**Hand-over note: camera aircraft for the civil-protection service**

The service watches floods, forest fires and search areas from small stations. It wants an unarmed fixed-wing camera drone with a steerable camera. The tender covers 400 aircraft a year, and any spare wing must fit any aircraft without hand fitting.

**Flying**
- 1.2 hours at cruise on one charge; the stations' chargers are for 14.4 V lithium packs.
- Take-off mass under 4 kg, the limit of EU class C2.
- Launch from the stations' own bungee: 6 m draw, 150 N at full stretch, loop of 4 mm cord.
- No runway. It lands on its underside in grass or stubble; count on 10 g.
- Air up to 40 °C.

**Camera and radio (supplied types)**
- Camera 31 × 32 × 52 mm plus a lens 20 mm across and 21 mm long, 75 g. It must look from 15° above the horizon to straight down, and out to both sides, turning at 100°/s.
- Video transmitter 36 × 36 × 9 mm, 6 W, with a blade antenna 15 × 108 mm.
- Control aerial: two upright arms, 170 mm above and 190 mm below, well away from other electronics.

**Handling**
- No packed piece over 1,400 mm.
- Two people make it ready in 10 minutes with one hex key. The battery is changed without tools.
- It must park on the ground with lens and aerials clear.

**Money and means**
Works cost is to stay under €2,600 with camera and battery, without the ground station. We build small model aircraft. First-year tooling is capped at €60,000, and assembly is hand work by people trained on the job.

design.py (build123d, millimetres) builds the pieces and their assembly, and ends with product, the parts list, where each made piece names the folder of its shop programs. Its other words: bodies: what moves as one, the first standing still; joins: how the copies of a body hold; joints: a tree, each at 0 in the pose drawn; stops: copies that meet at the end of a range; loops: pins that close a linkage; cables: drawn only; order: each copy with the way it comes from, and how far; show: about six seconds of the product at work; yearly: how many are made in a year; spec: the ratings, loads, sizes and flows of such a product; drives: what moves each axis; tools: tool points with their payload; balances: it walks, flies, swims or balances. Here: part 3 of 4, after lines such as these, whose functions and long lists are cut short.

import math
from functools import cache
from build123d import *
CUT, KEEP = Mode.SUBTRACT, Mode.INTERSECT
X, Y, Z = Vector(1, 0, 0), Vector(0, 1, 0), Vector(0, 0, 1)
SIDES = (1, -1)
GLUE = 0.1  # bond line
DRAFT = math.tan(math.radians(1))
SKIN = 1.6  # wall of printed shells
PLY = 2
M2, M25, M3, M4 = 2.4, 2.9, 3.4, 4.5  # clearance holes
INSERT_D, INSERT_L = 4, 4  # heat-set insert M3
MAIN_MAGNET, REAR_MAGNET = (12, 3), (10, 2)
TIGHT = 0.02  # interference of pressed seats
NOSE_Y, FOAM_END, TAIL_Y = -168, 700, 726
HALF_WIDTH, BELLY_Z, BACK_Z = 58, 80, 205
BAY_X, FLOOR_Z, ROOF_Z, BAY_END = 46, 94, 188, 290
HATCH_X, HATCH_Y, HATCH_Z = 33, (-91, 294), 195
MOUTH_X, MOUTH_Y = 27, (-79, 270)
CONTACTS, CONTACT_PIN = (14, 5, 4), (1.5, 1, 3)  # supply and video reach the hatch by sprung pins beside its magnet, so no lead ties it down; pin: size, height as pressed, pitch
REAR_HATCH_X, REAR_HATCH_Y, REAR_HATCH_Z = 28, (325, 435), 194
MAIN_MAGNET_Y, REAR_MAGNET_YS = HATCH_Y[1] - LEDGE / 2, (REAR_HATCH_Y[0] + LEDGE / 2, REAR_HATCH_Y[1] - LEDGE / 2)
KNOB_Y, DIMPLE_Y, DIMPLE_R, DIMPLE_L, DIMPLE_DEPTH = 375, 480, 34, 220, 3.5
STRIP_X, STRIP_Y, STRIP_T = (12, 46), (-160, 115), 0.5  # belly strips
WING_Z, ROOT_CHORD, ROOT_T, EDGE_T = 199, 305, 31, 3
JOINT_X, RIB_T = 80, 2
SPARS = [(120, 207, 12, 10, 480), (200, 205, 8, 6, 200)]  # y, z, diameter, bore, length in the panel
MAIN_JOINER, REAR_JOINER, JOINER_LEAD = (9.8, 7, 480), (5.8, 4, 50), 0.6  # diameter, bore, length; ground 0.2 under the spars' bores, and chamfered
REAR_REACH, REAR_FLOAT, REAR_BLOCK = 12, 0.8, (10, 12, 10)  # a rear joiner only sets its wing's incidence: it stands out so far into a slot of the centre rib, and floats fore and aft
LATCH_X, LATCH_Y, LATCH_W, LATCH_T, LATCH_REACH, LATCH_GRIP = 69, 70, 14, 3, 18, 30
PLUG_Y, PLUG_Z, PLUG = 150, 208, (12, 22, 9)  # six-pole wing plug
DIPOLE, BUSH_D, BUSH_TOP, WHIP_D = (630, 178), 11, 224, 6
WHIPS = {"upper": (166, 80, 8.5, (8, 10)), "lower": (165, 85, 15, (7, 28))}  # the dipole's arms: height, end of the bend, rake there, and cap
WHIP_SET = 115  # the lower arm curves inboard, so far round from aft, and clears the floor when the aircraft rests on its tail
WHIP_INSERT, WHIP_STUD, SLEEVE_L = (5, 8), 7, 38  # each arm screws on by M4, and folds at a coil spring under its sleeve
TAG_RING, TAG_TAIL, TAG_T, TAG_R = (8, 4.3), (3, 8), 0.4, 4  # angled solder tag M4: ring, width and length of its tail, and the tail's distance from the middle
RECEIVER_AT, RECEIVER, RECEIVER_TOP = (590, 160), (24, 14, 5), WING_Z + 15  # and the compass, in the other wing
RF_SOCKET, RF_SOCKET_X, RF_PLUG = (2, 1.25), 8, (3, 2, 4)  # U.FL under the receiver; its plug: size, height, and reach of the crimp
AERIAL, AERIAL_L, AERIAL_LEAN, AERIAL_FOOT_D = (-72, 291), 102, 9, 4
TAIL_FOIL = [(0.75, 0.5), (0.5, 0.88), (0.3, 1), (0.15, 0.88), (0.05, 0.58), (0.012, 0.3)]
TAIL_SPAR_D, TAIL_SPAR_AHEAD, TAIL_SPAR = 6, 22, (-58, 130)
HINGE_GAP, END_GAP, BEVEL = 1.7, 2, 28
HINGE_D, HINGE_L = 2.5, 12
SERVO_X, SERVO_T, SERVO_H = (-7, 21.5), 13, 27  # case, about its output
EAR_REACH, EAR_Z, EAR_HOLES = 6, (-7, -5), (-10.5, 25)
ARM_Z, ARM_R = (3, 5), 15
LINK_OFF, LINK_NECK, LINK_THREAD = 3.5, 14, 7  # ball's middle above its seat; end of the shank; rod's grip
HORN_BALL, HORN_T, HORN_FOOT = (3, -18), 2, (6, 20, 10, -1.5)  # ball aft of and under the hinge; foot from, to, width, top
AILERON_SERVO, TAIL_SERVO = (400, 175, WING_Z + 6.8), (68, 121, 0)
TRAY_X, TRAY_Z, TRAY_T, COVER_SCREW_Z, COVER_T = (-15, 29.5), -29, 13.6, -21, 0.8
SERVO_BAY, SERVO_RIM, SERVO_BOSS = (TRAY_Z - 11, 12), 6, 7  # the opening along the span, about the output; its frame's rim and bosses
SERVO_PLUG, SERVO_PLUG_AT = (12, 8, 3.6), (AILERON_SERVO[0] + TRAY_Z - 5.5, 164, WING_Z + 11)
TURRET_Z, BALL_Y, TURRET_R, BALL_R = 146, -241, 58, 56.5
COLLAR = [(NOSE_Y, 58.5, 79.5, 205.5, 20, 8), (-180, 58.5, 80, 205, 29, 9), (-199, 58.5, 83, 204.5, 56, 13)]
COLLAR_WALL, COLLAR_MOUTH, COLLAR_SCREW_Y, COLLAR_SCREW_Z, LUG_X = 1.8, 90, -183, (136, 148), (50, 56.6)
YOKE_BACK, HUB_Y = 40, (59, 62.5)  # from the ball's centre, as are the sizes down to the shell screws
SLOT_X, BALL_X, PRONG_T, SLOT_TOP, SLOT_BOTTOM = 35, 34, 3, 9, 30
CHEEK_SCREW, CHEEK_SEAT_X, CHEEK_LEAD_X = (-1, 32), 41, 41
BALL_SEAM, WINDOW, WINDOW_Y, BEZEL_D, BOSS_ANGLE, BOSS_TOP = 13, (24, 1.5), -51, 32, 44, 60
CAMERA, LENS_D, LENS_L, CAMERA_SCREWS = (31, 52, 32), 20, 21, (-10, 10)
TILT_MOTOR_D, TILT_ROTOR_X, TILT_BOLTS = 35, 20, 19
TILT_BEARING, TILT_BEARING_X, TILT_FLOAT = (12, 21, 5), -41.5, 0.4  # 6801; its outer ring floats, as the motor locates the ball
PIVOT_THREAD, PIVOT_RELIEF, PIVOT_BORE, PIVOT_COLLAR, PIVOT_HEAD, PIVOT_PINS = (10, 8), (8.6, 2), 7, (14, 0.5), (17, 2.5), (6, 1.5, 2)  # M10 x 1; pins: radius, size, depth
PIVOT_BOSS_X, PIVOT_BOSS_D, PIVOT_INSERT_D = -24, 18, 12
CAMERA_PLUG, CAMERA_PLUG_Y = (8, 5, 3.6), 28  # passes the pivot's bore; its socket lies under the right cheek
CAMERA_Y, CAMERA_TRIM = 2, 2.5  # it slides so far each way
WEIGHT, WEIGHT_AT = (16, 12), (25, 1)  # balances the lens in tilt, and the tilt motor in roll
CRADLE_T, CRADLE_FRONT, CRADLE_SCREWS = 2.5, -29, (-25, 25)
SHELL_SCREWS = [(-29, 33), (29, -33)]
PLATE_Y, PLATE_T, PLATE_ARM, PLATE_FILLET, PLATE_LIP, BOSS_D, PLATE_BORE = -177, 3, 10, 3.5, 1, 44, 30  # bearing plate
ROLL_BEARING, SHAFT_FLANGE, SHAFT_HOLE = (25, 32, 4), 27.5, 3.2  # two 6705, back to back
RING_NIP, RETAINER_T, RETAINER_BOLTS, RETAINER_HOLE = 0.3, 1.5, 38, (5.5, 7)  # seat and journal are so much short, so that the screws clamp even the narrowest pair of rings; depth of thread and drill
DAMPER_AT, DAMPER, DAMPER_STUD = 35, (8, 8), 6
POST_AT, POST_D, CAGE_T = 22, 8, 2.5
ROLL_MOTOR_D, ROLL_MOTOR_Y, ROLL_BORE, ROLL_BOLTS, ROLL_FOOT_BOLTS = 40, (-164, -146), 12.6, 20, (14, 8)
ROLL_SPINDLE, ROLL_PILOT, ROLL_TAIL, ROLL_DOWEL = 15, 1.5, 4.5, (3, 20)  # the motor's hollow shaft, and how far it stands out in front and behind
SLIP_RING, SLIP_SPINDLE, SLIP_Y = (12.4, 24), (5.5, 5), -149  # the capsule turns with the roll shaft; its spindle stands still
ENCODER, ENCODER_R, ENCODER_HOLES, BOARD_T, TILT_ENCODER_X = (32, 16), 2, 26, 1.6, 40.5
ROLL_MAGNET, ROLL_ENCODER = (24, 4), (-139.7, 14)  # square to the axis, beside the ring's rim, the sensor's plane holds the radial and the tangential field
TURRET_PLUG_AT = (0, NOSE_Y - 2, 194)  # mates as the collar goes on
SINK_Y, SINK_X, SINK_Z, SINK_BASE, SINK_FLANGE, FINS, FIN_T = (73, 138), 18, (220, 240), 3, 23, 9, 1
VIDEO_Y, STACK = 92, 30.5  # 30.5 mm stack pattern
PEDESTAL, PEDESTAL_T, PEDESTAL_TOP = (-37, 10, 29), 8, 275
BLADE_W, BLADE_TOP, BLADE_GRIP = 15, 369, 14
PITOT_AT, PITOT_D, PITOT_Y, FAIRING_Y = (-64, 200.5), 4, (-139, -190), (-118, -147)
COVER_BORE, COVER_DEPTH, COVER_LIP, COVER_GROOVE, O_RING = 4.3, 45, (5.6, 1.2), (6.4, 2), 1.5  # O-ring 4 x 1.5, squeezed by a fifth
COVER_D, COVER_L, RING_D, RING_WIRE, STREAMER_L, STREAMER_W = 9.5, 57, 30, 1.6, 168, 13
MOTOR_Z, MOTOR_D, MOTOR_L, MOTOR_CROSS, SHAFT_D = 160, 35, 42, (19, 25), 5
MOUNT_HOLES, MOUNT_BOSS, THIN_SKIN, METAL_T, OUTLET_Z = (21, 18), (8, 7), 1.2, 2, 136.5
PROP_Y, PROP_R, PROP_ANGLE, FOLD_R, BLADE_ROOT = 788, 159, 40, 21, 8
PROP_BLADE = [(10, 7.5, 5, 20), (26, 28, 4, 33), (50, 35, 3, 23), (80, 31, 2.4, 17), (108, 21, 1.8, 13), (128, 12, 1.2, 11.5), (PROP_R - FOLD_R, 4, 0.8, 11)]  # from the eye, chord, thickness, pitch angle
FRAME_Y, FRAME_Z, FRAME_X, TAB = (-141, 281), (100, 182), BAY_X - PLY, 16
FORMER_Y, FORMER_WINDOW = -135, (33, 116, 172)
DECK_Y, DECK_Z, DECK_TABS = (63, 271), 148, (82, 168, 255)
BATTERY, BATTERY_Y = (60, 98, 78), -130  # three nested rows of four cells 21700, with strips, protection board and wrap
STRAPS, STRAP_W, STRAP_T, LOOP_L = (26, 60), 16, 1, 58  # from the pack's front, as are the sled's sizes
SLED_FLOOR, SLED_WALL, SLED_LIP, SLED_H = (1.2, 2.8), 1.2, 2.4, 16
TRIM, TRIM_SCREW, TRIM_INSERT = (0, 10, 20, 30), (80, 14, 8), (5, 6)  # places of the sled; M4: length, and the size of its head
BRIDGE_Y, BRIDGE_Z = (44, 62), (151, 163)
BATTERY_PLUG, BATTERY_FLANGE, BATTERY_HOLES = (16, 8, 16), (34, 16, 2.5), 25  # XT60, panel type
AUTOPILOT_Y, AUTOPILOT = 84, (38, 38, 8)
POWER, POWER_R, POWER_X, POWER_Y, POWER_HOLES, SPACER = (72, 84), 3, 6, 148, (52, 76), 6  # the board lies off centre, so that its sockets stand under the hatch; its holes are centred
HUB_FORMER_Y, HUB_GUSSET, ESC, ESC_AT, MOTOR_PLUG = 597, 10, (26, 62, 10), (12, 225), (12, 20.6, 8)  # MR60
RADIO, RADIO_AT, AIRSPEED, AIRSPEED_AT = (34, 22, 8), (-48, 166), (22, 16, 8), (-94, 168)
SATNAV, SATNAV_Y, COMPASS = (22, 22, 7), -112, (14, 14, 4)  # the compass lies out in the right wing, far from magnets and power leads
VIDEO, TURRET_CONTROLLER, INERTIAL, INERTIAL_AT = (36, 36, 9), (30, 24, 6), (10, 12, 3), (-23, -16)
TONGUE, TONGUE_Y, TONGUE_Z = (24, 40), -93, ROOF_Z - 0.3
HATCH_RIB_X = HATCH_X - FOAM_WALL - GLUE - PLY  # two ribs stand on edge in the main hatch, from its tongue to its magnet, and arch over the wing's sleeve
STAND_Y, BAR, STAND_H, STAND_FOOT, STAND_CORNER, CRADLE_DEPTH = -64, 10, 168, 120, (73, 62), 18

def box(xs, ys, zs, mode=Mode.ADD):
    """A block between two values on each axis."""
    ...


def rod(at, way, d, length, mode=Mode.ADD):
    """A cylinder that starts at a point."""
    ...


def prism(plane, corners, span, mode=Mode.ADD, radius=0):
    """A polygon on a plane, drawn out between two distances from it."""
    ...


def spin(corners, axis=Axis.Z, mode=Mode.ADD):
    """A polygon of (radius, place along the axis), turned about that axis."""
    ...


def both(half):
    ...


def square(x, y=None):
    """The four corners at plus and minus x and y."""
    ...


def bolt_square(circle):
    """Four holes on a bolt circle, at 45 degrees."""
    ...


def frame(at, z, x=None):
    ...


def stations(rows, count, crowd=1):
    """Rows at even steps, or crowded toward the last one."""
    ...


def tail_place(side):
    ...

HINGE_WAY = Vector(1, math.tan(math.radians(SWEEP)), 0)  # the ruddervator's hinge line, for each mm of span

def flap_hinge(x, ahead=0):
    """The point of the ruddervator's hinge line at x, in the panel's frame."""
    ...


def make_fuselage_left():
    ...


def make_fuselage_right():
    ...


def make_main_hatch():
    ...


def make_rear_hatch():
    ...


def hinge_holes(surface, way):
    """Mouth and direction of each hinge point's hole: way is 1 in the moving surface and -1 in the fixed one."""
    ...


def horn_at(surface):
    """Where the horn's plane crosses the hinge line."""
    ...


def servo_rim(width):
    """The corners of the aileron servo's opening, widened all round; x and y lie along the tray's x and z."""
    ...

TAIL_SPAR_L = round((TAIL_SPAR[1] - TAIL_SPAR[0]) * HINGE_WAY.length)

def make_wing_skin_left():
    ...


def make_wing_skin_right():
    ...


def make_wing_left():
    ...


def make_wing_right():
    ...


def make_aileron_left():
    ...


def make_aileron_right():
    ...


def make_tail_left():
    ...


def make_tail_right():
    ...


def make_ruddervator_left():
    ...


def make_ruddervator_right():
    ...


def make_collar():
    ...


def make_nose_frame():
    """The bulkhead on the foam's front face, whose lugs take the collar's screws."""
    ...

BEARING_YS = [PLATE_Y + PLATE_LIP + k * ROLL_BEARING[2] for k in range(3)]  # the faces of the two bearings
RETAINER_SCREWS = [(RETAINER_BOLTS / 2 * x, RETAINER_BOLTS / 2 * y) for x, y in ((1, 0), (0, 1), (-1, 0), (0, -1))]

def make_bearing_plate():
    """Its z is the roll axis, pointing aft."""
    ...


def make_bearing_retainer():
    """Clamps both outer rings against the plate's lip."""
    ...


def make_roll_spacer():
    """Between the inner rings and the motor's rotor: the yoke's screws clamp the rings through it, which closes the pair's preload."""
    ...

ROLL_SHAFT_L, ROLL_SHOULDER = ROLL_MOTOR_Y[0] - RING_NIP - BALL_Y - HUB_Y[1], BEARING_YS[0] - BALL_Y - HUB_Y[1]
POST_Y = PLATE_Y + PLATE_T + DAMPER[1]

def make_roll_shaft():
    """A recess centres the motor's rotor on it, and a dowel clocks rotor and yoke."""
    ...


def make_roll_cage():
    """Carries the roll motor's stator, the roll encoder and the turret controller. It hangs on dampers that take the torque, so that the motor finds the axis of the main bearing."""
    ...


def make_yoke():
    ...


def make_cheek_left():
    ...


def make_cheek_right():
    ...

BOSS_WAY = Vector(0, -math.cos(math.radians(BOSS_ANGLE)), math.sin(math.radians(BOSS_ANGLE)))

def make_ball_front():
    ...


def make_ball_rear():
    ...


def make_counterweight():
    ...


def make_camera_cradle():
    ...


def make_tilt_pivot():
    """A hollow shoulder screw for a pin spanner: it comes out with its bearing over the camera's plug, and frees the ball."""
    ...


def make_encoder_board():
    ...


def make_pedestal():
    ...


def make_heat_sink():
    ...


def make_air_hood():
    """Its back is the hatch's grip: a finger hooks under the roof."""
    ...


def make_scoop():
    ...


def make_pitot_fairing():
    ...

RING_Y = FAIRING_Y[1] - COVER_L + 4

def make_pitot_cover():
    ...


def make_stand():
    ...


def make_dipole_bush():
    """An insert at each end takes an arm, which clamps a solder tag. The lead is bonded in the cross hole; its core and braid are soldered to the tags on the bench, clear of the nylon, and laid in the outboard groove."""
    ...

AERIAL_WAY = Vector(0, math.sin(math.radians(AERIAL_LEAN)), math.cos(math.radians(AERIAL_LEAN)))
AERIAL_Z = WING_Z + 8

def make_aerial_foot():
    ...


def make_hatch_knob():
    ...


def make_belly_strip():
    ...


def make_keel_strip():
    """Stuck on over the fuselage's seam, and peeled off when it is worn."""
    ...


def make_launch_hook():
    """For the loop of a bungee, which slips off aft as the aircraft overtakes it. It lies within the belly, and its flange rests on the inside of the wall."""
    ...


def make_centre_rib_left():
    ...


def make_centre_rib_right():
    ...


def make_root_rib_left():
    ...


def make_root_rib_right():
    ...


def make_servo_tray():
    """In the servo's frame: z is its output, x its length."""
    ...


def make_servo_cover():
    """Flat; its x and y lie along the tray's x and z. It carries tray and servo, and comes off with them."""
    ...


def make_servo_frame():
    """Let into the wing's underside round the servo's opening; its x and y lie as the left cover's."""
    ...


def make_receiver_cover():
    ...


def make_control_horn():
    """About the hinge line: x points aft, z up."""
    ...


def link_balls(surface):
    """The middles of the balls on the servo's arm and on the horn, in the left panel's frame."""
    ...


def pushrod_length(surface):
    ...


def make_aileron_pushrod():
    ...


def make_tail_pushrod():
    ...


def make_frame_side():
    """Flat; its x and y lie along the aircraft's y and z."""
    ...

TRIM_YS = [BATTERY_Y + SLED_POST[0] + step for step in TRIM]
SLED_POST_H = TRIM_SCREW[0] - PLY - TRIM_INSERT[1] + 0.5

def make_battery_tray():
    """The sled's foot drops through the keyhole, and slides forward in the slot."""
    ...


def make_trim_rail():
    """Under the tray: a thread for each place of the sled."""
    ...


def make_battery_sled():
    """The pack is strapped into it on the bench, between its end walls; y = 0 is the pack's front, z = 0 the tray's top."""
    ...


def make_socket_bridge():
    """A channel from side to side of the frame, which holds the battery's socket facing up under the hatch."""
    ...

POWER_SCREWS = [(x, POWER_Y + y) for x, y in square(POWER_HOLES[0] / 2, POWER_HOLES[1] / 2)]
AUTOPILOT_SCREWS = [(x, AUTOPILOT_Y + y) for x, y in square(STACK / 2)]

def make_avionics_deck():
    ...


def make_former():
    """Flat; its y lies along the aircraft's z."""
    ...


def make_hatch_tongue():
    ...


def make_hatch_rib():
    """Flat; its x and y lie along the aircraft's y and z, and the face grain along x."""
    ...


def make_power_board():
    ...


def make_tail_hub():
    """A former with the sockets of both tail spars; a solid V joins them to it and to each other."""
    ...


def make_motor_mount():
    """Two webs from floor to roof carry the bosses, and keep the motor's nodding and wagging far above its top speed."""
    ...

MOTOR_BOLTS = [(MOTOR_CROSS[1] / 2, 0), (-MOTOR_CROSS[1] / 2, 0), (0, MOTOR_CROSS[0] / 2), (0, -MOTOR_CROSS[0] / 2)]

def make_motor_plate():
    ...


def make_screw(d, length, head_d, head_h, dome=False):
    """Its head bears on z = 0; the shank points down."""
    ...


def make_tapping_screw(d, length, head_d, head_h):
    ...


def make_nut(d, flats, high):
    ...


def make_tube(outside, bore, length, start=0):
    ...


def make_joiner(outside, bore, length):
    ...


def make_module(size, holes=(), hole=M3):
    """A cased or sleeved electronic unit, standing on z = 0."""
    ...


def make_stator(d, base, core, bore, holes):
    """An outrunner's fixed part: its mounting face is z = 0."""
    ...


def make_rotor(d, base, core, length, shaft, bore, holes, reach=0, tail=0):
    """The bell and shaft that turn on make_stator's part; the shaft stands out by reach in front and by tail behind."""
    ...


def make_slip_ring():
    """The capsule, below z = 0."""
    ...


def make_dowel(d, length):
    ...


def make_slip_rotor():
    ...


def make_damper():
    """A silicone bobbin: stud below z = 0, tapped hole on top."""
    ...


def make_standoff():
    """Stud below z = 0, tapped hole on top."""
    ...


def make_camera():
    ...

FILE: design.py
def make_servo_case():
    with BuildPart() as case:
        prism(Plane.XY, [(x, s * SERVO_T / 2) for x, s in zip(SERVO_X + SERVO_X[::-1], (-1, -1, 1, 1))], (-SERVO_H, 0), radius=1)
        box((SERVO_X[0] - EAR_REACH, SERVO_X[1] + EAR_REACH), both(SERVO_T / 2 - 0.5), EAR_Z)
        rod((0, 0, 0), Z, 11, ARM_Z[0] - 1)
        rod((0, 0, -5), Z, 5 + GLUE, 10, CUT)
        for x in EAR_HOLES:
            rod((x, 0, EAR_Z[0]), Z, M2, EAR_Z[1] - EAR_Z[0], CUT)
    return case.part


def make_servo_arm():
    with BuildPart() as arm:
        rod((0, 0, -5), Z, 5, ARM_Z[1] + 6.2)
        prism(Plane.XY, [(0, 3.6), (ARM_R, 2.4), (ARM_R, -2.4), (0, -3.6)], ARM_Z)
        for x, d in ((0, 7.6), (ARM_R, 5)):
            rod((x, 0, ARM_Z[0]), Z, d, ARM_Z[1] - ARM_Z[0])
        rod((ARM_R, 0, ARM_Z[0]), Z, 2.1, 5, CUT)
    return arm.part


def make_link_ball():
    with BuildPart() as stud:
        Sphere(2.4)
        box(both(3), both(3), (-3, 2), KEEP)
        rod((0, 0, -LINK_OFF), Z, 3.2, 2)
        rod((0, 0, -LINK_OFF), Z, 2.1, 8, CUT)
    return stud.part


def make_link_socket():
    with BuildPart() as socket:
        rod((0, 0, -1.2), Z, 7.2, 2.4)
        spin([(0, 2.8), (1.15, 2.8), (2, 6), (2, LINK_NECK), (0, LINK_NECK)], Axis.X)
        Sphere(2.44, mode=CUT)
        rod((LINK_NECK, 0, 0), -X, 2, LINK_THREAD + 1.5, CUT)
    return socket.part


def make_hinge_fork():
    """The fixed half of a pinned hinge point; z is the hinge line, x points aft."""
    r = HINGE_D / 2
    with BuildPart() as fork:
        rod((-HINGE_GAP, 0, 0), -X, HINGE_D, HINGE_L - HINGE_GAP)
        rod((0, 0, -r), Z, HINGE_D, HINGE_D)
        box((-HINGE_GAP - 0.5, 0), both(0.6), both(r - 0.2))
        box((-r - 0.2, 2), both(2), both(0.45), CUT)
        rod((0, 0, -r), Z, 1, HINGE_D)
    return fork.part


def make_hinge_eye():
    with BuildPart() as eye:
        rod((HINGE_GAP, 0, 0), X, HINGE_D, HINGE_L - HINGE_GAP)
        rod((0, 0, -0.4), Z, HINGE_D - 0.1, 0.8)
        box((0, HINGE_GAP + 0.5), both(0.6), both(0.4))
        rod((0, 0, -1), Z, 1.06, 2, CUT)
    return eye.part


def make_wing_socket():
    """Its mating face is x = 0."""
    long, wide, high = PLUG
    with BuildPart() as socket:
        box((-long, 0), both(wide / 2), both(high / 2))
        prism(Plane.YZ, [(-9.2, -2.7), (9.2, -2.7), (7.7, 2.7), (-7.7, 2.7)], (-6.5, 0), CUT)
    return socket.part


def make_wing_plug():
    long, wide, high = PLUG
    with BuildPart() as plug:
        box((0, long), both(wide / 2), both(high / 2))
        prism(Plane.YZ, [(-9, -2.6), (9, -2.6), (7.6, 2.6), (-7.6, 2.6)], (-6, 0))
        chamfer(plug.edges().group_by(Axis.X)[0], 1)
    return plug.part


def plug_key(size, grip=0):
    """The keyed outline where a small plug and its socket mate."""
    y, z = size[1] / 2 - 0.7 + grip, size[2] / 2 - 0.7 + grip
    return [(-y, -z), (y, -z), (y, z - 0.6), (y - 0.6, z), (-y, z)]


def make_lead_socket(size):
    """Its mating face is x = 0."""
    long, wide, high = size
    with BuildPart() as socket:
        box((-long, 0), both(wide / 2), both(high / 2))
        prism(Plane.YZ, plug_key(size), (-long / 2 - 0.5, 0), CUT)
    return socket.part


def make_lead_plug(size):
    long, wide, high = size
    with BuildPart() as plug:
        box((0, long), both(wide / 2), both(high / 2))
        prism(Plane.YZ, plug_key(size, TIGHT), (-long / 2, 0))
    return plug.part


def xt60_key(grip=0):
    """The keyed outline where an XT60 plug and its socket mate."""
    x, z, corner = 6.8 + grip, 3 + grip, 1.8
    return [(-x, -z), (x - corner, -z), (x, corner - z), (x, z - corner), (x - corner, z), (-x, z)]


def make_battery_socket():
    """XT60 with a flange; its mating face is z = 0."""
    (wide, thick, _), (flange_l, flange_w, flange_t) = BATTERY_PLUG, BATTERY_FLANGE
    with BuildPart() as socket:
        prism(Plane.XY, square(flange_l / 2, flange_w / 2), (-flange_t, 0), radius=3)
        box(both(wide / 2), both(thick / 2), (-12, 0))
        prism(Plane.XY, xt60_key(), (-7.5, 0), CUT)
        for x in both(BATTERY_HOLES / 2):
            rod((x, 0, 0), -Z, M3, flange_t, CUT)
    return socket.part


def make_battery_plug():
    wide, thick, grip = BATTERY_PLUG
    with BuildPart() as plug:
        prism(Plane.XY, square(wide / 2, thick / 2), (0, grip), radius=1)
        prism(Plane.XY, xt60_key(TIGHT), (-7, 0))
    return plug.part


def make_speed_controller():
    """Standing on z = 0, with the motor's socket in its rear end."""
    with BuildPart() as controller:
        add(make_module(ESC))
        prism(Plane((0, ESC[1] / 2, ESC[2] / 2), x_dir=-X, z_dir=Y), plug_key(MOTOR_PLUG), (-MOTOR_PLUG[0] / 2 - 0.5, 0), CUT)
    return controller.part


def make_thumb_screw():
    """Its knurled head bears on z = 0; the shank points down."""
    length, head_d, head_h = TRIM_SCREW
    r = head_d / 2
    with BuildPart() as screw:
        spin([(0, -length), (1.5, -length), (2, 0.5 - length), (2, 0), (4, 0), (4, head_h - 4), (r, head_h - 4), (r, head_h - 0.5), (r - 0.5, head_h), (0, head_h)])
    return screw.part


def make_battery():
    wide, long, high = BATTERY
    with BuildPart() as pack:
        prism(Plane.XY, [(x, y + long / 2) for x, y in square(wide / 2, long / 2)], (0, high), radius=10.5)
        fillet(pack.edges().group_by(Axis.Z)[-1], 2)
    return pack.part


def make_strap():
    """Round the battery and the sled's floor; z = 0 is the pack's underside."""
    (wide, _, high), floor = BATTERY, SLED_FLOOR[1] - SLED_FLOOR[0]
    with BuildPart() as strap:
        for t, mode in ((STRAP_T, Mode.ADD), (0, CUT)):
            with BuildSketch(Plane.XZ) as loop:
                with Locations((0, (high - floor) / 2)):
                    Rectangle(wide + 2 * t, high + floor + 2 * t)
                fillet(loop.vertices().group_by(Axis.Y)[-1], 2 + t)
            extrude(loop.sketch, STRAP_W / 2, both=True, mode=mode)
    return strap.part


def make_pull_loop():
    """Webbing, sewn to the rear strap at the origin; it lies aft, and stands up to lift the pack."""
    start, t = -STRAP_W / 2, 0.6
    with BuildPart() as loop:
        prism(Plane.YZ, [(start, 0), (LOOP_L - 1, 0), (LOOP_L, 2), (LOOP_L - 1, 4), (LOOP_L - 20, 4), (-start + 10, 2 * t), (start, 2 * t)], both(STRAP_W / 2))
        prism(Plane.YZ, [(-start + 10, t), (LOOP_L - 1 - t, t), (LOOP_L - t, 2), (LOOP_L - 1 - t, 4 - t), (LOOP_L - 20, 4 - t)], both(STRAP_W / 2), CUT)
    return loop.part


def make_contact_block():
    """Its four sprung pins stand 2 high when free; the hatch's magnet presses them halfway in."""
    (wide, long, high), (d, proud, pitch) = CONTACTS, CONTACT_PIN
    with BuildPart() as block:
        box(both(wide / 2), both(long / 2), (proud, high))
        with GridLocations(pitch, 0, 4, 1):
            Cylinder(d / 2, proud, align=(Align.CENTER, Align.CENTER, Align.MIN))
    return block.part


def make_blade_antenna():
    with BuildPart() as blade:
        with BuildSketch(Plane.YZ) as outline:
            Rectangle(BLADE_W, BLADE_TOP - PEDESTAL_TOP + BLADE_GRIP, align=(Align.CENTER, Align.MIN))
            fillet(outline.vertices().group_by(Axis.Y)[-1], 6)
        extrude(outline.sketch, BOARD_T / 2, both=True)
    return blade.part


def make_whip(high, knee, rake, cap):
    with BuildPart() as whip:
        with BuildLine(Plane.YZ) as path:
            Line((0, 0), (0, SLEEVE_L))
            TangentArc((0, SLEEVE_L), (rake, knee), tangent=(0, 1))
            Line((rake, knee), (rake + (high - knee) * math.tan(2 * math.atan2(rake, knee - SLEEVE_L)), high))
        with BuildSketch() as wire:
            Circle(WHIP_D / 2)
        sweep(wire.sketch, path.line)
        rod((0, 0, 0), -Z, 4, WHIP_STUD)
        end = path.wire().edges().sort_by(Axis.Z)[-1]
        rod(end @ 1 - (end % 1) * (cap[1] - 1), end % 1, *cap)
        fillet(whip.edges().filter_by(GeomType.CIRCLE).sort_by(Axis.Z)[-1], 2.5)
    return whip.part


def make_solder_tag():
    """Its ring lies on z = 0, and its tail hangs down."""
    (outside, hole), (wide, long) = TAG_RING, TAG_TAIL
    with BuildPart() as tag:
        rod((0, 0, 0), Z, outside, TAG_T)
        prism(Plane.XZ, [(0, 0), (TAG_R, 0), (TAG_R, -long), (TAG_R + TAG_T, -long), (TAG_R + TAG_T, TAG_T), (0, TAG_T)], both(wide / 2))
        rod((0, 0, 0), Z, hole, TAG_T, CUT)
    return tag.part


def make_receiver():
    """Standing on z = 0, with a U.FL socket on top."""
    with BuildPart() as receiver:
        add(make_module(RECEIVER))
        rod((RF_SOCKET_X, 0, RECEIVER[2]), Z, *RF_SOCKET)
    return receiver.part


def make_aerial_plug():
    """U.FL; its mouth is z = 0, and the lead leaves along x."""
    d, high, reach = RF_PLUG
    with BuildPart() as plug:
        rod((0, 0, 0), Z, d, high)
        rod((0, 0, high / 2), X, high - 0.4, reach)
        rod((0, 0, 0), Z, RF_SOCKET[0] - TIGHT, RF_SOCKET[1], CUT)
    return plug.part


def make_whip_sleeve():
    r = WHIP_D / 2
    with BuildPart() as sleeve:
        spin([(r + 0.03, 0), (r + 3, 0), (r + 3, 4), (r + 1.4, 8), (r + 1.2, SLEEVE_L), (r + 0.03, SLEEVE_L)])
    return sleeve.part


def make_rod_aerial():
    with BuildPart() as aerial:
        spin([(0, -3), (1.9, -3), (1.9, 0.6), (4, 0.6), (2.8, 16), (0.8, 16), (0.8, AERIAL_L - 24), (2.2, AERIAL_L - 23), (2.2, AERIAL_L - 8), (1.2, AERIAL_L - 7), (0, AERIAL_L - 7)])
    return aerial.part


def make_ring(outside, cord):
    with BuildPart() as ring:
        Torus((outside - cord) / 2, cord / 2)
    return ring.part

def make_streamer():
    """A loop of webbing, sewn round the ring at z = 0; its width lies along y."""
    with BuildPart() as streamer:
        with BuildSketch(Plane.XZ) as band:
            for t, mode in ((0, Mode.ADD), (1, CUT)):
                with BuildLine():
                    neck = -22 - 14 * t
                    Spline((1.1 * (1 - t), neck), (4 - t, -70), (11.5 - t, -128), (10 - t, -STREAMER_L + 12), (0, -STREAMER_L + t),
                           (t - 10, -STREAMER_L + 12), (t - 11.5, -128), (t - 4, -70), (-1.1 * (1 - t) - 0.01 * t, neck))
                    if t:
                        Line((0, neck), (-0.01, neck))
                    else:
                        Polyline((-1.1, neck), (-4, -2), (-3, 3), (0, 4.5), (3, 3), (4, -2), (1.1, neck))
                make_face(mode=mode)
            with Locations((0, 0.5)):
                Circle(3, mode=CUT)
        extrude(band.sketch, STREAMER_W / 2, both=True)
    return streamer.part


def make_prop_collet():
    """z = 0 is the middle of the hub, z points aft."""
    with BuildPart() as collet:
        spin([(SHAFT_D / 2, -16), (5, -16), (7, -14), (7, -6), (4, -6), (4, 13), (0, 13), (0, -1), (SHAFT_D / 2, -1)])
    return collet.part


def make_prop_hub():
    half = BLADE_ROOT / 2
    with BuildPart() as hub:
        prism(Plane.XY, square(FOLD_R + 6, 7), (-half - 2, half), radius=2)
        for s in SIDES:
            box((s * (FOLD_R - half), s * 40), both(half + 0.05), (-half, 10), CUT)
            rod((s * FOLD_R, -10, 0), Y, 3.1, 20, CUT)
        rod((0, 0, -10), Z, 8.1, 20, CUT)
    return hub.part


def make_spinner_nut():
    with BuildPart() as nut:
        spin([(4, 0), (7.5, 0), (7.5, 5), (6, 12), (3, 17), (0, 19), (0, 11), (4, 11)])
        rod((-10, 0, 13.5), X, 2.5, 20, CUT)
    return nut.part


def make_prop_blade():
    """About its eye: x points outward, z aft, and the leading edge toward y. The propeller turns anticlockwise as seen from behind, which draws its nut tight."""
    half = BLADE_ROOT / 2
    def section(x, chord, thick, pitch):
        rim = [(1, 0.25), *TAIL_FOIL, (0, 0), *((u, -h) for u, h in TAIL_FOIL[::-1]), (1, -0.25)]
        points = [Vector(x, (0.5 - u) * chord, h * thick / 2).rotate(Axis.X, -pitch) for u, h in rim]
        return Wire([Edge.make_spline(points, parameters=[-math.copysign(math.sqrt(u), h) for u, h in rim]), Edge.make_line(points[-1], points[0])])
    with BuildPart() as blade:
        add(Solid.make_loft([section(*r) for r in stations(PROP_BLADE, 12)]))
        prism(Plane.XZ, [(0, half - 0.2), (2, half), (11, half), (11, -half), (2, -half), (0, 0.2 - half)], both(half))
        rod((0, -half, 0), Y, BLADE_ROOT - 0.4, BLADE_ROOT)
        rod((0, -half, 0), Y, 3.06, BLADE_ROOT, CUT)
    return blade.part


# ---------------------------------------------------------------- assembly

HERE = Location()
BALL = Location((0, BALL_Y, TURRET_Z))
ROLL_AXIS = Location((0, 0, TURRET_Z))
MOTOR_Y = TAIL_Y + METAL_T
PROP = frame((0, PROP_Y, MOTOR_Z), Y, (-math.cos(math.radians(PROP_ANGLE)), 0, math.sin(math.radians(PROP_ANGLE))))
BLADES = [PROP * Location((0, 0, 0), (0, 0, turn)) * Location((FOLD_R, 0, 0)) for turn in (0, 180)]
SURFACES = [(surface, side) for surface in ("aileron", "ruddervator") for side in SIDES]
TRAY_TOP, DECK_TOP = FRAME_Z[0] + PLY, DECK_Z + PLY
POWER_Z = DECK_TOP + SPACER
PACK = Location((0, BATTERY_Y, TRAY_TOP + SLED_FLOOR[1]))
BATTERY_PLUG_AT = Vector(0, sum(BRIDGE_Y) / 2, BRIDGE_Z[1] + BATTERY_FLANGE[2])
CONTACTS_AT = Vector(0, MOUTH_Y[1] + CONTACTS[1] / 2, HATCH_Z)
MOTOR_PLUG_AT = Vector(ESC_AT[0], ESC_AT[1] + ESC[1] / 2, DECK_TOP + ESC[2] / 2)
RING_AT = Vector(PITOT_AT[0] - 2.5, RING_Y, PITOT_AT[1] + 1.1 - (RING_D - RING_WIRE) / 2)
CAMERA_PLUG_AT = Vector(-SLOT_X - PRONG_T - CAMERA_PLUG[2] / 2, CAMERA_PLUG_Y, 0)
RF_PLUG_AT = Vector(RECEIVER_AT[0] + RF_SOCKET_X, RECEIVER_AT[1], RECEIVER_TOP - RECEIVER[2])
BUSH_ENDS = [frame((*DIPOLE, BUSH_TOP), Z, X), frame((*DIPOLE, WING_Z), -Z, X)]
WHIP_FEET = [end * Location((0, 0, TAG_T)) for end in BUSH_ENDS]
CONTROLLER_AT = Vector(0, ROLL_MOTOR_Y[1] - 8, TURRET_Z - POST_AT - POST_D / 2 - 0.2)


def on_panel(surface, side, at, z=Z, x=X):
    """A place given in the left wing's or tail panel's frame, on either side."""
    flip = lambda v: Vector(side * v.X, v.Y, v.Z)
    return (HERE if surface == "aileron" else tail_place(side)) * frame(flip(Vector(at)), flip(z), flip(x))


def servo_place(surface, side, x=-Y):
    return on_panel(surface, side, AILERON_SERVO if surface == "aileron" else TAIL_SERVO, X, x)


def hinge_places(surface, side):
    return [on_panel(surface, side, at, way.cross(Z), way) for at, way in hinge_holes(surface, 1)]


def link_places(surface, side):
    """Both ball links, their x toward each other."""
    a, b = link_balls(surface)
    return [on_panel(surface, side, a, X, (b - a).normalized()), on_panel(surface, side, b, X, (a - b).normalized())]


def pushrod_place(surface, side):
    a, b = link_balls(surface)
    way = (b - a).normalized()
    return on_panel(surface, side, (a + b - way * pushrod_length(surface)) / 2, way)


LINKS = [place for surface in SURFACES for place in link_places(*surface)]
HINGES = [place for surface in SURFACES for place in hinge_places(*surface)]
ROLL_ROTOR_HOLES = [(x, y, 3, 5) for x, y in bolt_square(ROLL_BOLTS)]
ROLL_DOWEL_HOLE = (0, -ROLL_BOLTS / 2, ROLL_DOWEL[0] + GLUE, 4)
ROLL_STATOR_HOLES = [(x, y, 2.5, 5) for x, y in square(*ROLL_FOOT_BOLTS)]
TILT_HOLES = [(x, y, 2, 4.2) for x, y in bolt_square(TILT_BOLTS)]
MOTOR_HOLES = [(x, y, 3, 6) for x, y in MOTOR_BOLTS]
ROLL_MOTOR_L, TILT_MOTOR_L = ROLL_MOTOR_Y[1] - ROLL_MOTOR_Y[0], SLOT_X - TILT_ROTOR_X

if __name__ == "__main__":
    tapping = make_tapping_screw(2.2, 6.5, 4.2, 1.8)
    button_m3, cap_m3, pan_m2 = make_screw(3, 6, 5.7, 1.65, True), make_screw(3, 6, 5.5, 3), make_screw(2, 6, 4, 1.6, True)
    insert, nut_m3, damper = make_tube(INSERT_D, 3, INSERT_L, -INSERT_L), make_nut(3, 5.5, 4), make_damper()
    main_magnet, rear_magnet = (make_tube(d, 0, high) for d, high in (MAIN_MAGNET, REAR_MAGNET))
    encoder = make_encoder_board()
    (main_y, main_z, *main_spar), (rear_y, rear_z, *rear_spar) = SPARS
    stack_holes = square(STACK / 2)

    def copies(part, places):
        return [place * part for place in places]

    assembly = Compound(children=[
        HERE * make_fuselage_left(),  # Fuselage left-1
        HERE * make_fuselage_right(),  # Fuselage right-1
        *copies(make_frame_side(), [frame((x, 0, 0), X, Y) for x in (FRAME_X, -BAY_X)]),  # Frame side
        Location((0, 0, FRAME_Z[0])) * make_battery_tray(),  # Battery tray-1
        Location((0, 0, DECK_Z)) * make_avionics_deck(),  # Avionics deck-1
        frame((0, FORMER_Y + PLY, 0), -Y, X) * make_former(),  # Former-1
        Location((0, 0, FRAME_Z[0])) * make_trim_rail(),  # Trim rail-1
        *copies(make_tube(TRIM_INSERT[0], 4, TRIM_INSERT[1], -TRIM_INSERT[1]), [Location((0, y, FRAME_Z[0])) for y in TRIM_YS]),  # Trim insert
        HERE * make_socket_bridge(),  # Socket bridge-1
        *copies(insert, [Location((x, BATTERY_PLUG_AT.Y, BRIDGE_Z[1])) for x in both(BATTERY_HOLES / 2)]),  # Socket insert
        HERE * make_nose_frame(),  # Nose frame-1
        frame(TURRET_PLUG_AT, Z, -Y) * make_wing_socket(),  # Turret socket-1
        *copies(insert, [frame((s * LUG_X[1], COLLAR_SCREW_Y, z), X * s) for s in SIDES for z in COLLAR_SCREW_Z]),  # Nose insert
        HERE * make_tail_hub(),  # Tail hub-1
        HERE * make_motor_mount(),  # Motor mount-1
        *copies(insert, [frame((x, TAIL_Y, MOTOR_Z + z), Y) for x, z in square(*MOUNT_HOLES)]),  # Mount insert
        *copies(make_belly_strip(), [frame((s * sum(STRIP_X) / 2, sum(STRIP_Y) / 2, BELLY_Z + sum(STRIP_X) / 2 * DRAFT), (s * DRAFT, 0, -1), (1, 0, s * DRAFT)) for s in SIDES]),  # Belly strip
        HERE * make_keel_strip(),  # Keel strip-1
        HERE * make_launch_hook(),  # Launch hook-1
        frame((-JOINT_X, main_y, main_z), X) * make_tube(*main_spar[:2], 2 * JOINT_X),  # Main sleeve-1
        HERE * make_centre_rib_left(),  # Centre rib left-1
        HERE * make_centre_rib_right(),  # Centre rib right-1
        *copies(insert, [frame((s * LATCH_X, LATCH_Y, WING_Z + LATCH_T), -Z) for s in SIDES]),  # Wing insert
        *copies(make_wing_socket(), [on_panel("aileron", s, (JOINT_X, PLUG_Y, PLUG_Z)) for s in SIDES]),  # Wing socket
        HERE * make_scoop(),  # Scoop-1
        HERE * make_aerial_foot(),  # Aerial foot-1
        frame(Vector(*AERIAL, AERIAL_Z + 1), AERIAL_WAY) * make_rod_aerial(),  # Rod aerial-1
        HERE * make_pitot_fairing(),  # Pitot fairing-1
        frame((PITOT_AT[0], PITOT_Y[1], PITOT_AT[1]), Y) * make_tube(PITOT_D, 1.5, PITOT_Y[0] - PITOT_Y[1]),  # Pitot tube-1
        Location((PITOT_AT[0], FAIRING_Y[1], PITOT_AT[1])) * make_pitot_cover(),  # Pitot cover-1
        frame((PITOT_AT[0], FAIRING_Y[1] - COVER_LIP[1] - COVER_GROOVE[1] / 2, PITOT_AT[1]), Y) * make_ring(PITOT_D + 2 * O_RING, O_RING),  # Cover ring-1
        frame(RING_AT, Y) * make_ring(RING_D, RING_WIRE),  # Key ring-1
        frame(RING_AT - Z * ((RING_D - RING_WIRE) / 2 + 1), Z, Y) * make_streamer(),  # Streamer-1
        Location((0, STAND_Y, 0)) * make_stand(),  # Stand-1

        HERE * make_main_hatch(),  # Main hatch-1
        Location((0, TONGUE_Y + TONGUE[1] / 2, TONGUE_Z - PLY)) * make_hatch_tongue(),  # Hatch tongue-1
        *copies(make_hatch_rib(), [frame((x, 0, 0), X, Y) for x in (HATCH_RIB_X, -HATCH_RIB_X - PLY)]),  # Hatch rib
        HERE * make_pedestal(),  # Pedestal-1
        Location((0, (PEDESTAL[1] + PEDESTAL[2]) / 2, PEDESTAL_TOP - BLADE_GRIP)) * make_blade_antenna(),  # Blade antenna-1
        Location((0, SINK_Y[0], SINK_Z[0])) * make_heat_sink(),  # Heat sink-1
        Location((0, VIDEO_Y, SINK_Z[0] - VIDEO[2])) * make_module(VIDEO, stack_holes, M2),  # Video transmitter-1
        *copies(make_screw(2, 12, 3.8, 2), [frame((x, VIDEO_Y + y, SINK_Z[0] - VIDEO[2]), -Z) for x, y in stack_holes]),  # Transmitter screw
        HERE * make_air_hood(),  # Air hood-1
        frame(CONTACTS_AT, Z, X) * make_contact_block(),  # Hatch contact-1
        frame(CONTACTS_AT, -Z, X) * make_module(CONTACTS),  # Hatch contact pad-1
        HERE * make_rear_hatch(),  # Rear hatch-1
        Location((0, KNOB_Y, REAR_HATCH_Z)) * make_hatch_knob(),  # Hatch knob-1
        *copies(main_magnet, [frame((0, MAIN_MAGNET_Y, HATCH_Z), way) for way in (-Z, Z)]),  # Main magnet
        *copies(rear_magnet, [frame((0, y, REAR_HATCH_Z), way) for way in (-Z, Z) for y in REAR_MAGNET_YS]),  # Rear magnet

        Location((0, BATTERY_Y, TRAY_TOP)) * make_battery_sled(),  # Battery sled-1
        Location((0, TRIM_YS[0], TRAY_TOP + SLED_POST_H)) * make_thumb_screw(),  # Trim screw-1
        PACK * make_battery(),  # Battery-1
        *copies(make_strap(), [PACK * Location((0, y, 0)) for y in STRAPS]),  # Battery strap
        PACK * Location((0, STRAPS[1], BATTERY[2] + STRAP_T)) * make_pull_loop(),  # Pull loop-1
        Location(BATTERY_PLUG_AT) * make_battery_socket(),  # Battery socket-1
        *copies(button_m3, [Location(BATTERY_PLUG_AT + X * x) for x in both(BATTERY_HOLES / 2)]),  # Socket screw
        Location(BATTERY_PLUG_AT) * make_battery_plug(),  # Battery plug-1
        Location((POWER_X, POWER_Y, POWER_Z)) * make_power_board(),  # Power board-1
        *copies(make_standoff(), [Location((x, y, DECK_TOP)) for x, y in POWER_SCREWS]),  # Board standoff
        *copies(button_m3, [Location((x, y, POWER_Z + BOARD_T)) for x, y in POWER_SCREWS]),  # Board screw
        *copies(nut_m3, [frame((x, y, DECK_Z), -Z) for x, y in POWER_SCREWS + AUTOPILOT_SCREWS]),  # Deck nut
        *copies(damper, [Location((x, y, DECK_TOP)) for x, y in AUTOPILOT_SCREWS]),  # Autopilot damper
        Location((0, AUTOPILOT_Y, DECK_TOP + DAMPER[1])) * make_module(AUTOPILOT, stack_holes),  # Flight controller-1
        *copies(make_screw(3, 12, 5.7, 1.65, True), [Location((x, y, DECK_TOP + DAMPER[1] + AUTOPILOT[2])) for x, y in AUTOPILOT_SCREWS]),  # Autopilot screw
        frame((-FRAME_X, *RADIO_AT), X, Y) * make_module(RADIO),  # Telemetry radio-1
        frame((-FRAME_X, *AIRSPEED_AT), X, Y) * make_module(AIRSPEED),  # Airspeed sensor-1
        frame((0, SATNAV_Y, ROOF_Z + SATNAV[2]), -Z, X) * make_module(SATNAV),  # Satellite receiver-1
        Location((*ESC_AT, DECK_TOP)) * make_speed_controller(),  # Speed controller-1
        frame(MOTOR_PLUG_AT, Z, Y) * make_lead_plug(MOTOR_PLUG),  # Motor plug-1

        HERE * make_wing_left(),  # Wing left-1
        HERE * make_wing_right(),  # Wing right-1
        HERE * make_root_rib_left(),  # Root rib left-1
        HERE * make_root_rib_right(),  # Root rib right-1
        *copies(make_tube(*main_spar), [frame((s * JOINT_X, main_y, main_z), X * s) for s in SIDES]),  # Main spar
        *copies(make_tube(*rear_spar), [frame((s * JOINT_X, rear_y, rear_z), X * s) for s in SIDES]),  # Rear spar
        frame((-MAIN_JOINER[2] / 2, main_y, main_z), X) * make_joiner(*MAIN_JOINER),  # Main joiner-1
        *copies(make_joiner(*REAR_JOINER), [frame((s * (JOINT_X - REAR_REACH), rear_y, rear_z), X * s) for s in SIDES]),  # Rear joiner
        HERE * make_wing_skin_left(),  # Wing skin left-1
        HERE * make_wing_skin_right(),  # Wing skin right-1
        *copies(make_wing_plug(), [on_panel("aileron", s, (JOINT_X, PLUG_Y, PLUG_Z)) for s in SIDES]),  # Wing plug
        *copies(make_screw(3, 8, 5.5, 3), [frame((s * LATCH_X, LATCH_Y, WING_Z), -Z) for s in SIDES]),  # Wing screw
        frame((*RECEIVER_AT, RECEIVER_TOP), -Z, X) * make_receiver(),  # Control receiver-1
        frame(RF_PLUG_AT, -Z, X) * make_aerial_plug(),  # Aerial plug-1
        frame((-RECEIVER_AT[0], RECEIVER_AT[1], RECEIVER_TOP), -Z, X) * make_module(COMPASS),  # Compass-1
        *copies(make_receiver_cover(), [on_panel("aileron", s, (*RECEIVER_AT, WING_Z - COVER_T)) for s in SIDES]),  # Receiver cover
        Location((*DIPOLE, WING_Z)) * make_dipole_bush(),  # Dipole bush-1
        *copies(make_tube(WHIP_INSERT[0], 4, WHIP_INSERT[1], -WHIP_INSERT[1]), BUSH_ENDS),  # Whip insert
        *copies(make_solder_tag(), BUSH_ENDS),  # Solder tag
        WHIP_FEET[0] * make_whip(*WHIPS["upper"]),  # Upper whip-1
        frame(WHIP_FEET[1].position, -Z, (-X).rotate(Axis.Z, WHIP_SET)) * make_whip(*WHIPS["lower"]),  # Lower whip-1
        *copies(make_whip_sleeve(), WHIP_FEET),  # Whip sleeve
        *copies(make_servo_tray(), [servo_place("aileron", s) for s in SIDES]),  # Servo tray
        *copies(tapping, [servo_place("aileron", s) * Location((x, 0, EAR_Z[1])) for s in SIDES for x in EAR_HOLES]),  # Servo screw
        *copies(make_servo_cover(), [frame((s * AILERON_SERVO[0], AILERON_SERVO[1], WING_Z - COVER_T * (s > 0)), Z * s, -Y) for s in SIDES]),  # Servo cover
        *copies(tapping, [frame((s * (AILERON_SERVO[0] + COVER_SCREW_Z), AILERON_SERVO[1] - x, WING_Z - COVER_T), -Z) for s in SIDES for x in EAR_HOLES]),  # Cover screw
        *copies(make_servo_frame(), [Location((s * (AILERON_SERVO[0] + sum(SERVO_BAY) / 2) - sum(SERVO_BAY) / 2, AILERON_SERVO[1], WING_Z), (0, 0, -90)) for s in SIDES]),  # Servo frame
        *copies(tapping, [frame((s * (AILERON_SERVO[0] + v), AILERON_SERVO[1] - u, WING_Z - COVER_T), -Z) for s in SIDES for u, v in servo_rim(SERVO_RIM / 2)]),  # Frame screw
        *copies(make_lead_socket(SERVO_PLUG), [on_panel("aileron", s, SERVO_PLUG_AT, Z, Y) for s in SIDES]),  # Servo socket
        *copies(make_lead_plug(SERVO_PLUG), [on_panel("aileron", s, SERVO_PLUG_AT, Z, Y) for s in SIDES]),  # Servo plug
        HERE * make_aileron_left(),  # Aileron left-1
        HERE * make_aileron_right(),  # Aileron right-1

        tail_place(1) * make_tail_left(),  # Tail left-1
        tail_place(-1) * make_tail_right(),  # Tail right-1
        *copies(make_tube(TAIL_SPAR_D, TAIL_SPAR_D - 2, TAIL_SPAR_L), [on_panel("ruddervator", s, flap_hinge(TAIL_SPAR[0], TAIL_SPAR_AHEAD), HINGE_WAY, Z) for s in SIDES]),  # Tail spar
        tail_place(1) * make_ruddervator_left(),  # Ruddervator left-1
        tail_place(-1) * make_ruddervator_right(),  # Ruddervator right-1

        *copies(make_servo_case(), [servo_place(*s) for s in SURFACES]),  # Servo
        *copies(make_servo_arm(), [servo_place(*s, x=-Z) for s in SURFACES]),  # Servo arm
        *copies(make_hinge_fork(), HINGES),  # Hinge fork
        *copies(make_hinge_eye(), HINGES),  # Hinge eye
        *copies(make_control_horn(), [on_panel(*s, horn_at(s[0]), Z, Y) for s in SURFACES]),  # Control horn
        *copies(make_link_ball(), LINKS),  # Link ball
        *copies(make_link_socket(), LINKS),  # Link socket
        *copies(make_screw(2, 10, 3.8, 2), [place * Location((0, 0, 2)) for place in LINKS]),  # Link screw
        *copies(make_nut(2, 4, 2.2), [place * frame((0, 0, -LINK_OFF - HORN_T), -Z) for place in LINKS]),  # Link nut
        *copies(make_nut(2, 4, 1.6), [place * frame((LINK_NECK, 0, 0), X, Y) for place in LINKS]),  # Lock nut
        *copies(make_aileron_pushrod(), [pushrod_place("aileron", s) for s in SIDES]),  # Aileron pushrod
        *copies(make_tail_pushrod(), [pushrod_place("ruddervator", s) for s in SIDES]),  # Tail pushrod

        frame((0, TAIL_Y, MOTOR_Z), Y, X) * make_motor_plate(),  # Motor plate-1
        *copies(cap_m3, [frame((x, MOTOR_Y, MOTOR_Z + z), Y) for x, z in square(*MOUNT_HOLES)]),  # Mount screw
        *copies(cap_m3, [frame((x, TAIL_Y, MOTOR_Z + z), -Y) for x, z in MOTOR_BOLTS]),  # Motor screw
        frame((0, MOTOR_Y, MOTOR_Z), Y, X) * make_stator(MOTOR_D, 7, MOTOR_L - 6, SHAFT_D, MOTOR_HOLES),  # Motor stator-1
        frame((0, MOTOR_Y, MOTOR_Z), Y, X) * make_rotor(MOTOR_D, 7, MOTOR_L - 6, MOTOR_L, SHAFT_D, 0, [], 16),  # Motor rotor-1
        PROP * make_prop_collet(),  # Prop collet-1
        PROP * make_prop_hub(),  # Prop hub-1
        PROP * Location((0, 0, BLADE_ROOT / 2)) * make_spinner_nut(),  # Spinner nut-1
        *copies(make_prop_blade(), BLADES),  # Prop blade
        *copies(make_screw(3, 20, 5.5, 3), [place * frame((0, 7, 0), Y) for place in BLADES]),  # Blade bolt
        *copies(nut_m3, [place * frame((0, -7, 0), -Y) for place in BLADES]),  # Blade nut

        HERE * make_collar(),  # Collar-1
        frame(TURRET_PLUG_AT, Z, -Y) * make_wing_plug(),  # Turret plug-1
        *copies(button_m3, [frame((s * COLLAR[0][1], COLLAR_SCREW_Y, z), X * s) for s in SIDES for z in COLLAR_SCREW_Z]),  # Collar screw
        *copies(insert, [ROLL_AXIS * frame((x, PLATE_Y - DAMPER[1], z), Y) for x, z in square(DAMPER_AT)]),  # Collar insert
        *copies(damper, [ROLL_AXIS * frame((x, PLATE_Y - DAMPER[1], z), Y) for x, z in square(DAMPER_AT)]),  # Turret damper
        *copies(button_m3, [ROLL_AXIS * frame((x, PLATE_Y + PLATE_T, z), Y) for x, z in square(DAMPER_AT)]),  # Damper screw
        ROLL_AXIS * frame((0, PLATE_Y, 0), Y, X) * make_bearing_plate(),  # Bearing plate-1
        *copies(make_tube(ROLL_BEARING[1], 28.7, ROLL_BEARING[2]), [ROLL_AXIS * frame((0, y, 0), Y) for y in BEARING_YS[:2]]),  # Roll bearing outer
        *copies(make_tube(28.3, ROLL_BEARING[0], ROLL_BEARING[2]), [ROLL_AXIS * frame((0, y, 0), Y) for y in BEARING_YS[:2]]),  # Roll bearing inner
        ROLL_AXIS * frame((0, BEARING_YS[-1], 0), Y, X) * make_bearing_retainer(),  # Bearing retainer-1
        *copies(pan_m2, [ROLL_AXIS * frame((x, BEARING_YS[-1] + RETAINER_T, z), Y) for x, z in RETAINER_SCREWS]),  # Retainer screw
        ROLL_AXIS * frame((0, BEARING_YS[-1], 0), Y) * make_roll_spacer(),  # Roll spacer-1
        BALL * frame((0, HUB_Y[1], 0), Y, X) * make_roll_shaft(),  # Roll shaft-1
        BALL * frame((0, HUB_Y[1] + (ROLL_SHAFT_L - ROLL_DOWEL[1]) / 2, -ROLL_BOLTS / 2), Y) * make_dowel(*ROLL_DOWEL),  # Roll dowel-1
        ROLL_AXIS * make_roll_cage(),  # Roll cage-1
        *copies(insert, [ROLL_AXIS * frame((x, POST_Y, z), -Y) for x, z in square(POST_AT)]),  # Cage insert
        *copies(damper, [ROLL_AXIS * frame((x, POST_Y, z), -Y) for x, z in square(POST_AT)]),  # Cage damper
        *copies(button_m3, [ROLL_AXIS * frame((x, PLATE_Y, z), -Y) for x, z in square(POST_AT)]),  # Cage screw
        ROLL_AXIS * frame((0, ROLL_MOTOR_Y[1], 0), -Y, X) * make_stator(ROLL_MOTOR_D, 5.5, 12, ROLL_SPINDLE, ROLL_STATOR_HOLES),  # Roll stator-1
        ROLL_AXIS * frame((0, ROLL_MOTOR_Y[1], 0), -Y, X) * make_rotor(ROLL_MOTOR_D, 5.5, 12, ROLL_MOTOR_L, ROLL_SPINDLE, ROLL_BORE, [*ROLL_ROTOR_HOLES, ROLL_DOWEL_HOLE], ROLL_PILOT, ROLL_TAIL),  # Roll rotor-1
        *copies(make_screw(2.5, 6, 4.7, 1.4, True), [ROLL_AXIS * frame((x, ROLL_MOTOR_Y[1] + CAGE_T, z), Y) for x, z in square(*ROLL_FOOT_BOLTS)]),  # Roll motor screw
        ROLL_AXIS * frame((0, ROLL_MOTOR_Y[1] + ROLL_TAIL, 0), -Y) * make_tube(ROLL_MAGNET[0], ROLL_SPINDLE + GLUE, ROLL_MAGNET[1]),  # Roll magnet ring-1
        ROLL_AXIS * frame((0, SLIP_Y, 0), Y, Z) * make_slip_ring(),  # Slip ring-1
        ROLL_AXIS * frame((0, SLIP_Y, 0), Y, Z) * make_slip_rotor(),  # Slip rotor-1
        ROLL_AXIS * frame((0, ROLL_ENCODER[0] + BOARD_T, ROLL_ENCODER[1]), -Y, -X) * encoder,  # Encoder board-1
        BALL * frame((TILT_ENCODER_X + BOARD_T, 0, 0), -X, -Z) * encoder,  # Encoder board-2
        *copies(tapping, [ROLL_AXIS * frame((s * ENCODER_HOLES / 2, ROLL_ENCODER[0] + BOARD_T, ROLL_ENCODER[1]), Y) for s in SIDES]),  # Encoder screw

        *copies(tapping, [BALL * frame((TILT_ENCODER_X + BOARD_T, 0, s * ENCODER_HOLES / 2), X) for s in SIDES]),  # Encoder screw
        frame(CONTROLLER_AT, -Z, X) * make_module(TURRET_CONTROLLER),  # Turret controller-1
        BALL * make_yoke(),  # Yoke-1
        *copies(make_screw(3, 22, 5.7, 1.65, True), [BALL * frame((x, HUB_Y[0], z), -Y) for x, z in bolt_square(ROLL_BOLTS)]),  # Yoke screw
        BALL * make_cheek_left(),  # Cheek left-1
        BALL * make_cheek_right(),  # Cheek right-1
        *copies(tapping, [BALL * frame((s * (CHEEK_SEAT_X + 1.5), *CHEEK_SCREW), X * s) for s in SIDES]),  # Cheek screw
        BALL * frame((SLOT_X, 0, 0), -X, Y) * make_stator(TILT_MOTOR_D, 3, 10, 6, TILT_HOLES),  # Tilt stator-1
        BALL * frame((SLOT_X, 0, 0), -X, Y) * make_rotor(TILT_MOTOR_D, 3, 10, TILT_MOTOR_L, 6, 0, TILT_HOLES),  # Tilt rotor-1
        *copies(pan_m2, [BALL * frame((SLOT_X + PRONG_T, y, z), X) for y, z in bolt_square(TILT_BOLTS)]),  # Tilt stator screw
        *copies(pan_m2, [BALL * frame((TILT_ROTOR_X - CRADLE_T, y, z), -X) for y, z in bolt_square(TILT_BOLTS)]),  # Tilt rotor screw
        BALL * frame((SLOT_X, 0, 0), X) * make_tube(5.8, 0, 3),  # Tilt magnet-1
        BALL * frame((TILT_BEARING_X, 0, 0), X) * make_tube(TILT_BEARING[1], 15.3, TILT_BEARING[2]),  # Tilt bearing outer-1
        BALL * frame((TILT_BEARING_X, 0, 0), X) * make_tube(14.9, TILT_BEARING[0], TILT_BEARING[2]),  # Tilt bearing inner-1
        BALL * frame((TILT_BEARING_X, 0, 0), X) * make_tilt_pivot(),  # Tilt pivot-1
        BALL * make_camera_cradle(),  # Camera cradle-1
        BALL * frame((-BALL_X, 0, 0), -X) * make_tube(PIVOT_INSERT_D, *PIVOT_THREAD, -PIVOT_THREAD[1]),  # Pivot insert-1
        BALL * Location((0, CAMERA_Y, 0)) * make_camera(),  # Camera-1
        BALL * frame(CAMERA_PLUG_AT, -X, -Y) * make_lead_socket(CAMERA_PLUG),  # Camera socket-1
        BALL * frame(CAMERA_PLUG_AT, -X, -Y) * make_lead_plug(CAMERA_PLUG),  # Camera plug-1
        *copies(pan_m2, [BALL * frame((0, CAMERA_Y + y, -CAMERA[2] / 2 - CRADLE_T), -Z) for y in CAMERA_SCREWS]),  # Camera screw
        BALL * Location((*INERTIAL_AT, -CAMERA[2] / 2)) * make_module(INERTIAL),  # Inertial sensor-1
        BALL * make_ball_front(),  # Ball front-1
        *copies(make_tapping_screw(2.2, 9.5, 4.2, 1.8), [BALL * frame((0, CRADLE_FRONT + CRADLE_T, z), Y) for z in CRADLE_SCREWS]),  # Cradle screw
        BALL * frame((0, WINDOW_Y, 0), Y) * make_tube(WINDOW[0], 0, WINDOW[1]),  # Window-1
        BALL * frame(BOSS_WAY * BOSS_TOP, BOSS_WAY) * tapping,  # Stop screw-1
        BALL * make_ball_rear(),  # Ball rear-1
        BALL * frame((SKIN - BALL_X, *WEIGHT_AT), X) * make_counterweight(),  # Counterweight-1
        *copies(tapping, [BALL * frame((x, BALL_SEAM + 1.5, z), Y) for x, z in SHELL_SCREWS]),  # Shell screw
    ])


# ---------------------------------------------------------------- product

WHITE, FOAM_WHITE, BLACK, RED, CARBON = "white plastic", "#f2f2f0 plastic", "black plastic", "#a8392b plastic", "#202124 plastic"
HAND = {1: "left", -1: "right"}


def made(material, finish, *names):
    return {name: {"folder": name.lower().replace(" ", "_"), "material": material, "finish": finish} for name in names}


def standard(what, *names, **more):
    return {name: {"bought": what, **more} for name in names}


def unit(what, grams, finish=BLACK, material="ABS", **more):
    return {"bought": what, "grams": grams, "finish": finish, "material": material, **more}


def carbon(outside, bore, length, finish=""):
    return unit(f"carbon tube {outside} x {bore} x {length}{finish}", round(1.55e-3 * math.pi / 4 * (outside ** 2 - bore ** 2) * length, 1), CARBON, "carbon fibre")


PITCH = {2: 0.4, 2.5: 0.45, 3: 0.5, 4: 0.7, 8: 1.25, 10: 1}


def thread(d, start, end, male=False):
    return {"male": male, "d": d, "pitch": PITCH[d], "from": list(start), "to": list(end)}


def tapped(holes, face=0, way=1):
    return [thread(d, (x, y, face), (x, y, face + way * depth)) for x, y, d, depth in holes]


def named(name, *numbers):
    """Copies by their numbers; a single number n stands for 1 to n."""
    return [f"{name}-{k}" for k in (numbers if len(numbers) > 1 else range(1, numbers[0] + 1))]


def axis_of(place, way=Z):
    return (place * Location(way)).position - place.position


def put(copies, way=None, travel=40, **more):
    return {"put": [copies] if isinstance(copies, str) else copies, **({"from": way, "travel": travel} if way else {}), **more}


def group(name, *steps):
    return {"group": name, "steps": list(steps)}


def joined(how, host, *copies):
    return [[copy, host, how] for copy in copies]


def lead(d, colour, *points, start=None, end=None):
    """A cable through points of the airframe, or (body, point) of another body."""
    stops = [(p[0], Vector(p[1])) if isinstance(tuple(p)[0], str) else ("airframe", Vector(p)) for p in points]
    legs = [(b[1] - a[1]).normalized() for a, b in zip(stops, stops[1:])]
    ways = [start or legs[0], *(a + b for a, b in zip(legs, legs[1:])), end or legs[-1]]
    return {"d": d, "finish": colour, "through": [[body, at, way.normalized()] for (body, at), way in zip(stops, ways)]}


SERVO_NAME = "waterproof metal-gear servo 17 g, 5 V 1 A, 0.3 N m"
MOTOR_NAME = "brushless outrunner motor 3542, 600 rpm/V, 14.4 V 40 A"
ROLL_MOTOR_NAME, TILT_MOTOR_NAME = "hollow-shaft gimbal motor 3506, 14.4 V 1 A", "gimbal motor 2804, 14.4 V 0.8 A"
ROLL_BEARING_NAME = "thin-section ball bearing 6705, 25 x 32 x 4, of a preloaded back-to-back pair"
GROUND = ", centreless ground to h9, ends chamfered"
DAMPER_THREADS, STANDOFF_THREADS = ([thread(3, (0, 0, 0), (0, 0, -DAMPER_STUD), True), thread(3, (0, 0, high), (0, 0, high - 5))] for high in (DAMPER[1], SPACER))
WHIP_THREADS = [thread(4, (0, 0, -WHIP_STUD), (0, 0, 0), True)]

pieces = {
    **made("foam", FOAM_WHITE, "Fuselage left", "Fuselage right", "Main hatch", "Rear hatch", "Wing left", "Wing right", "Aileron left", "Aileron right",
           "Tail left", "Tail right", "Ruddervator left", "Ruddervator right", "Wing skin left", "Wing skin right"),
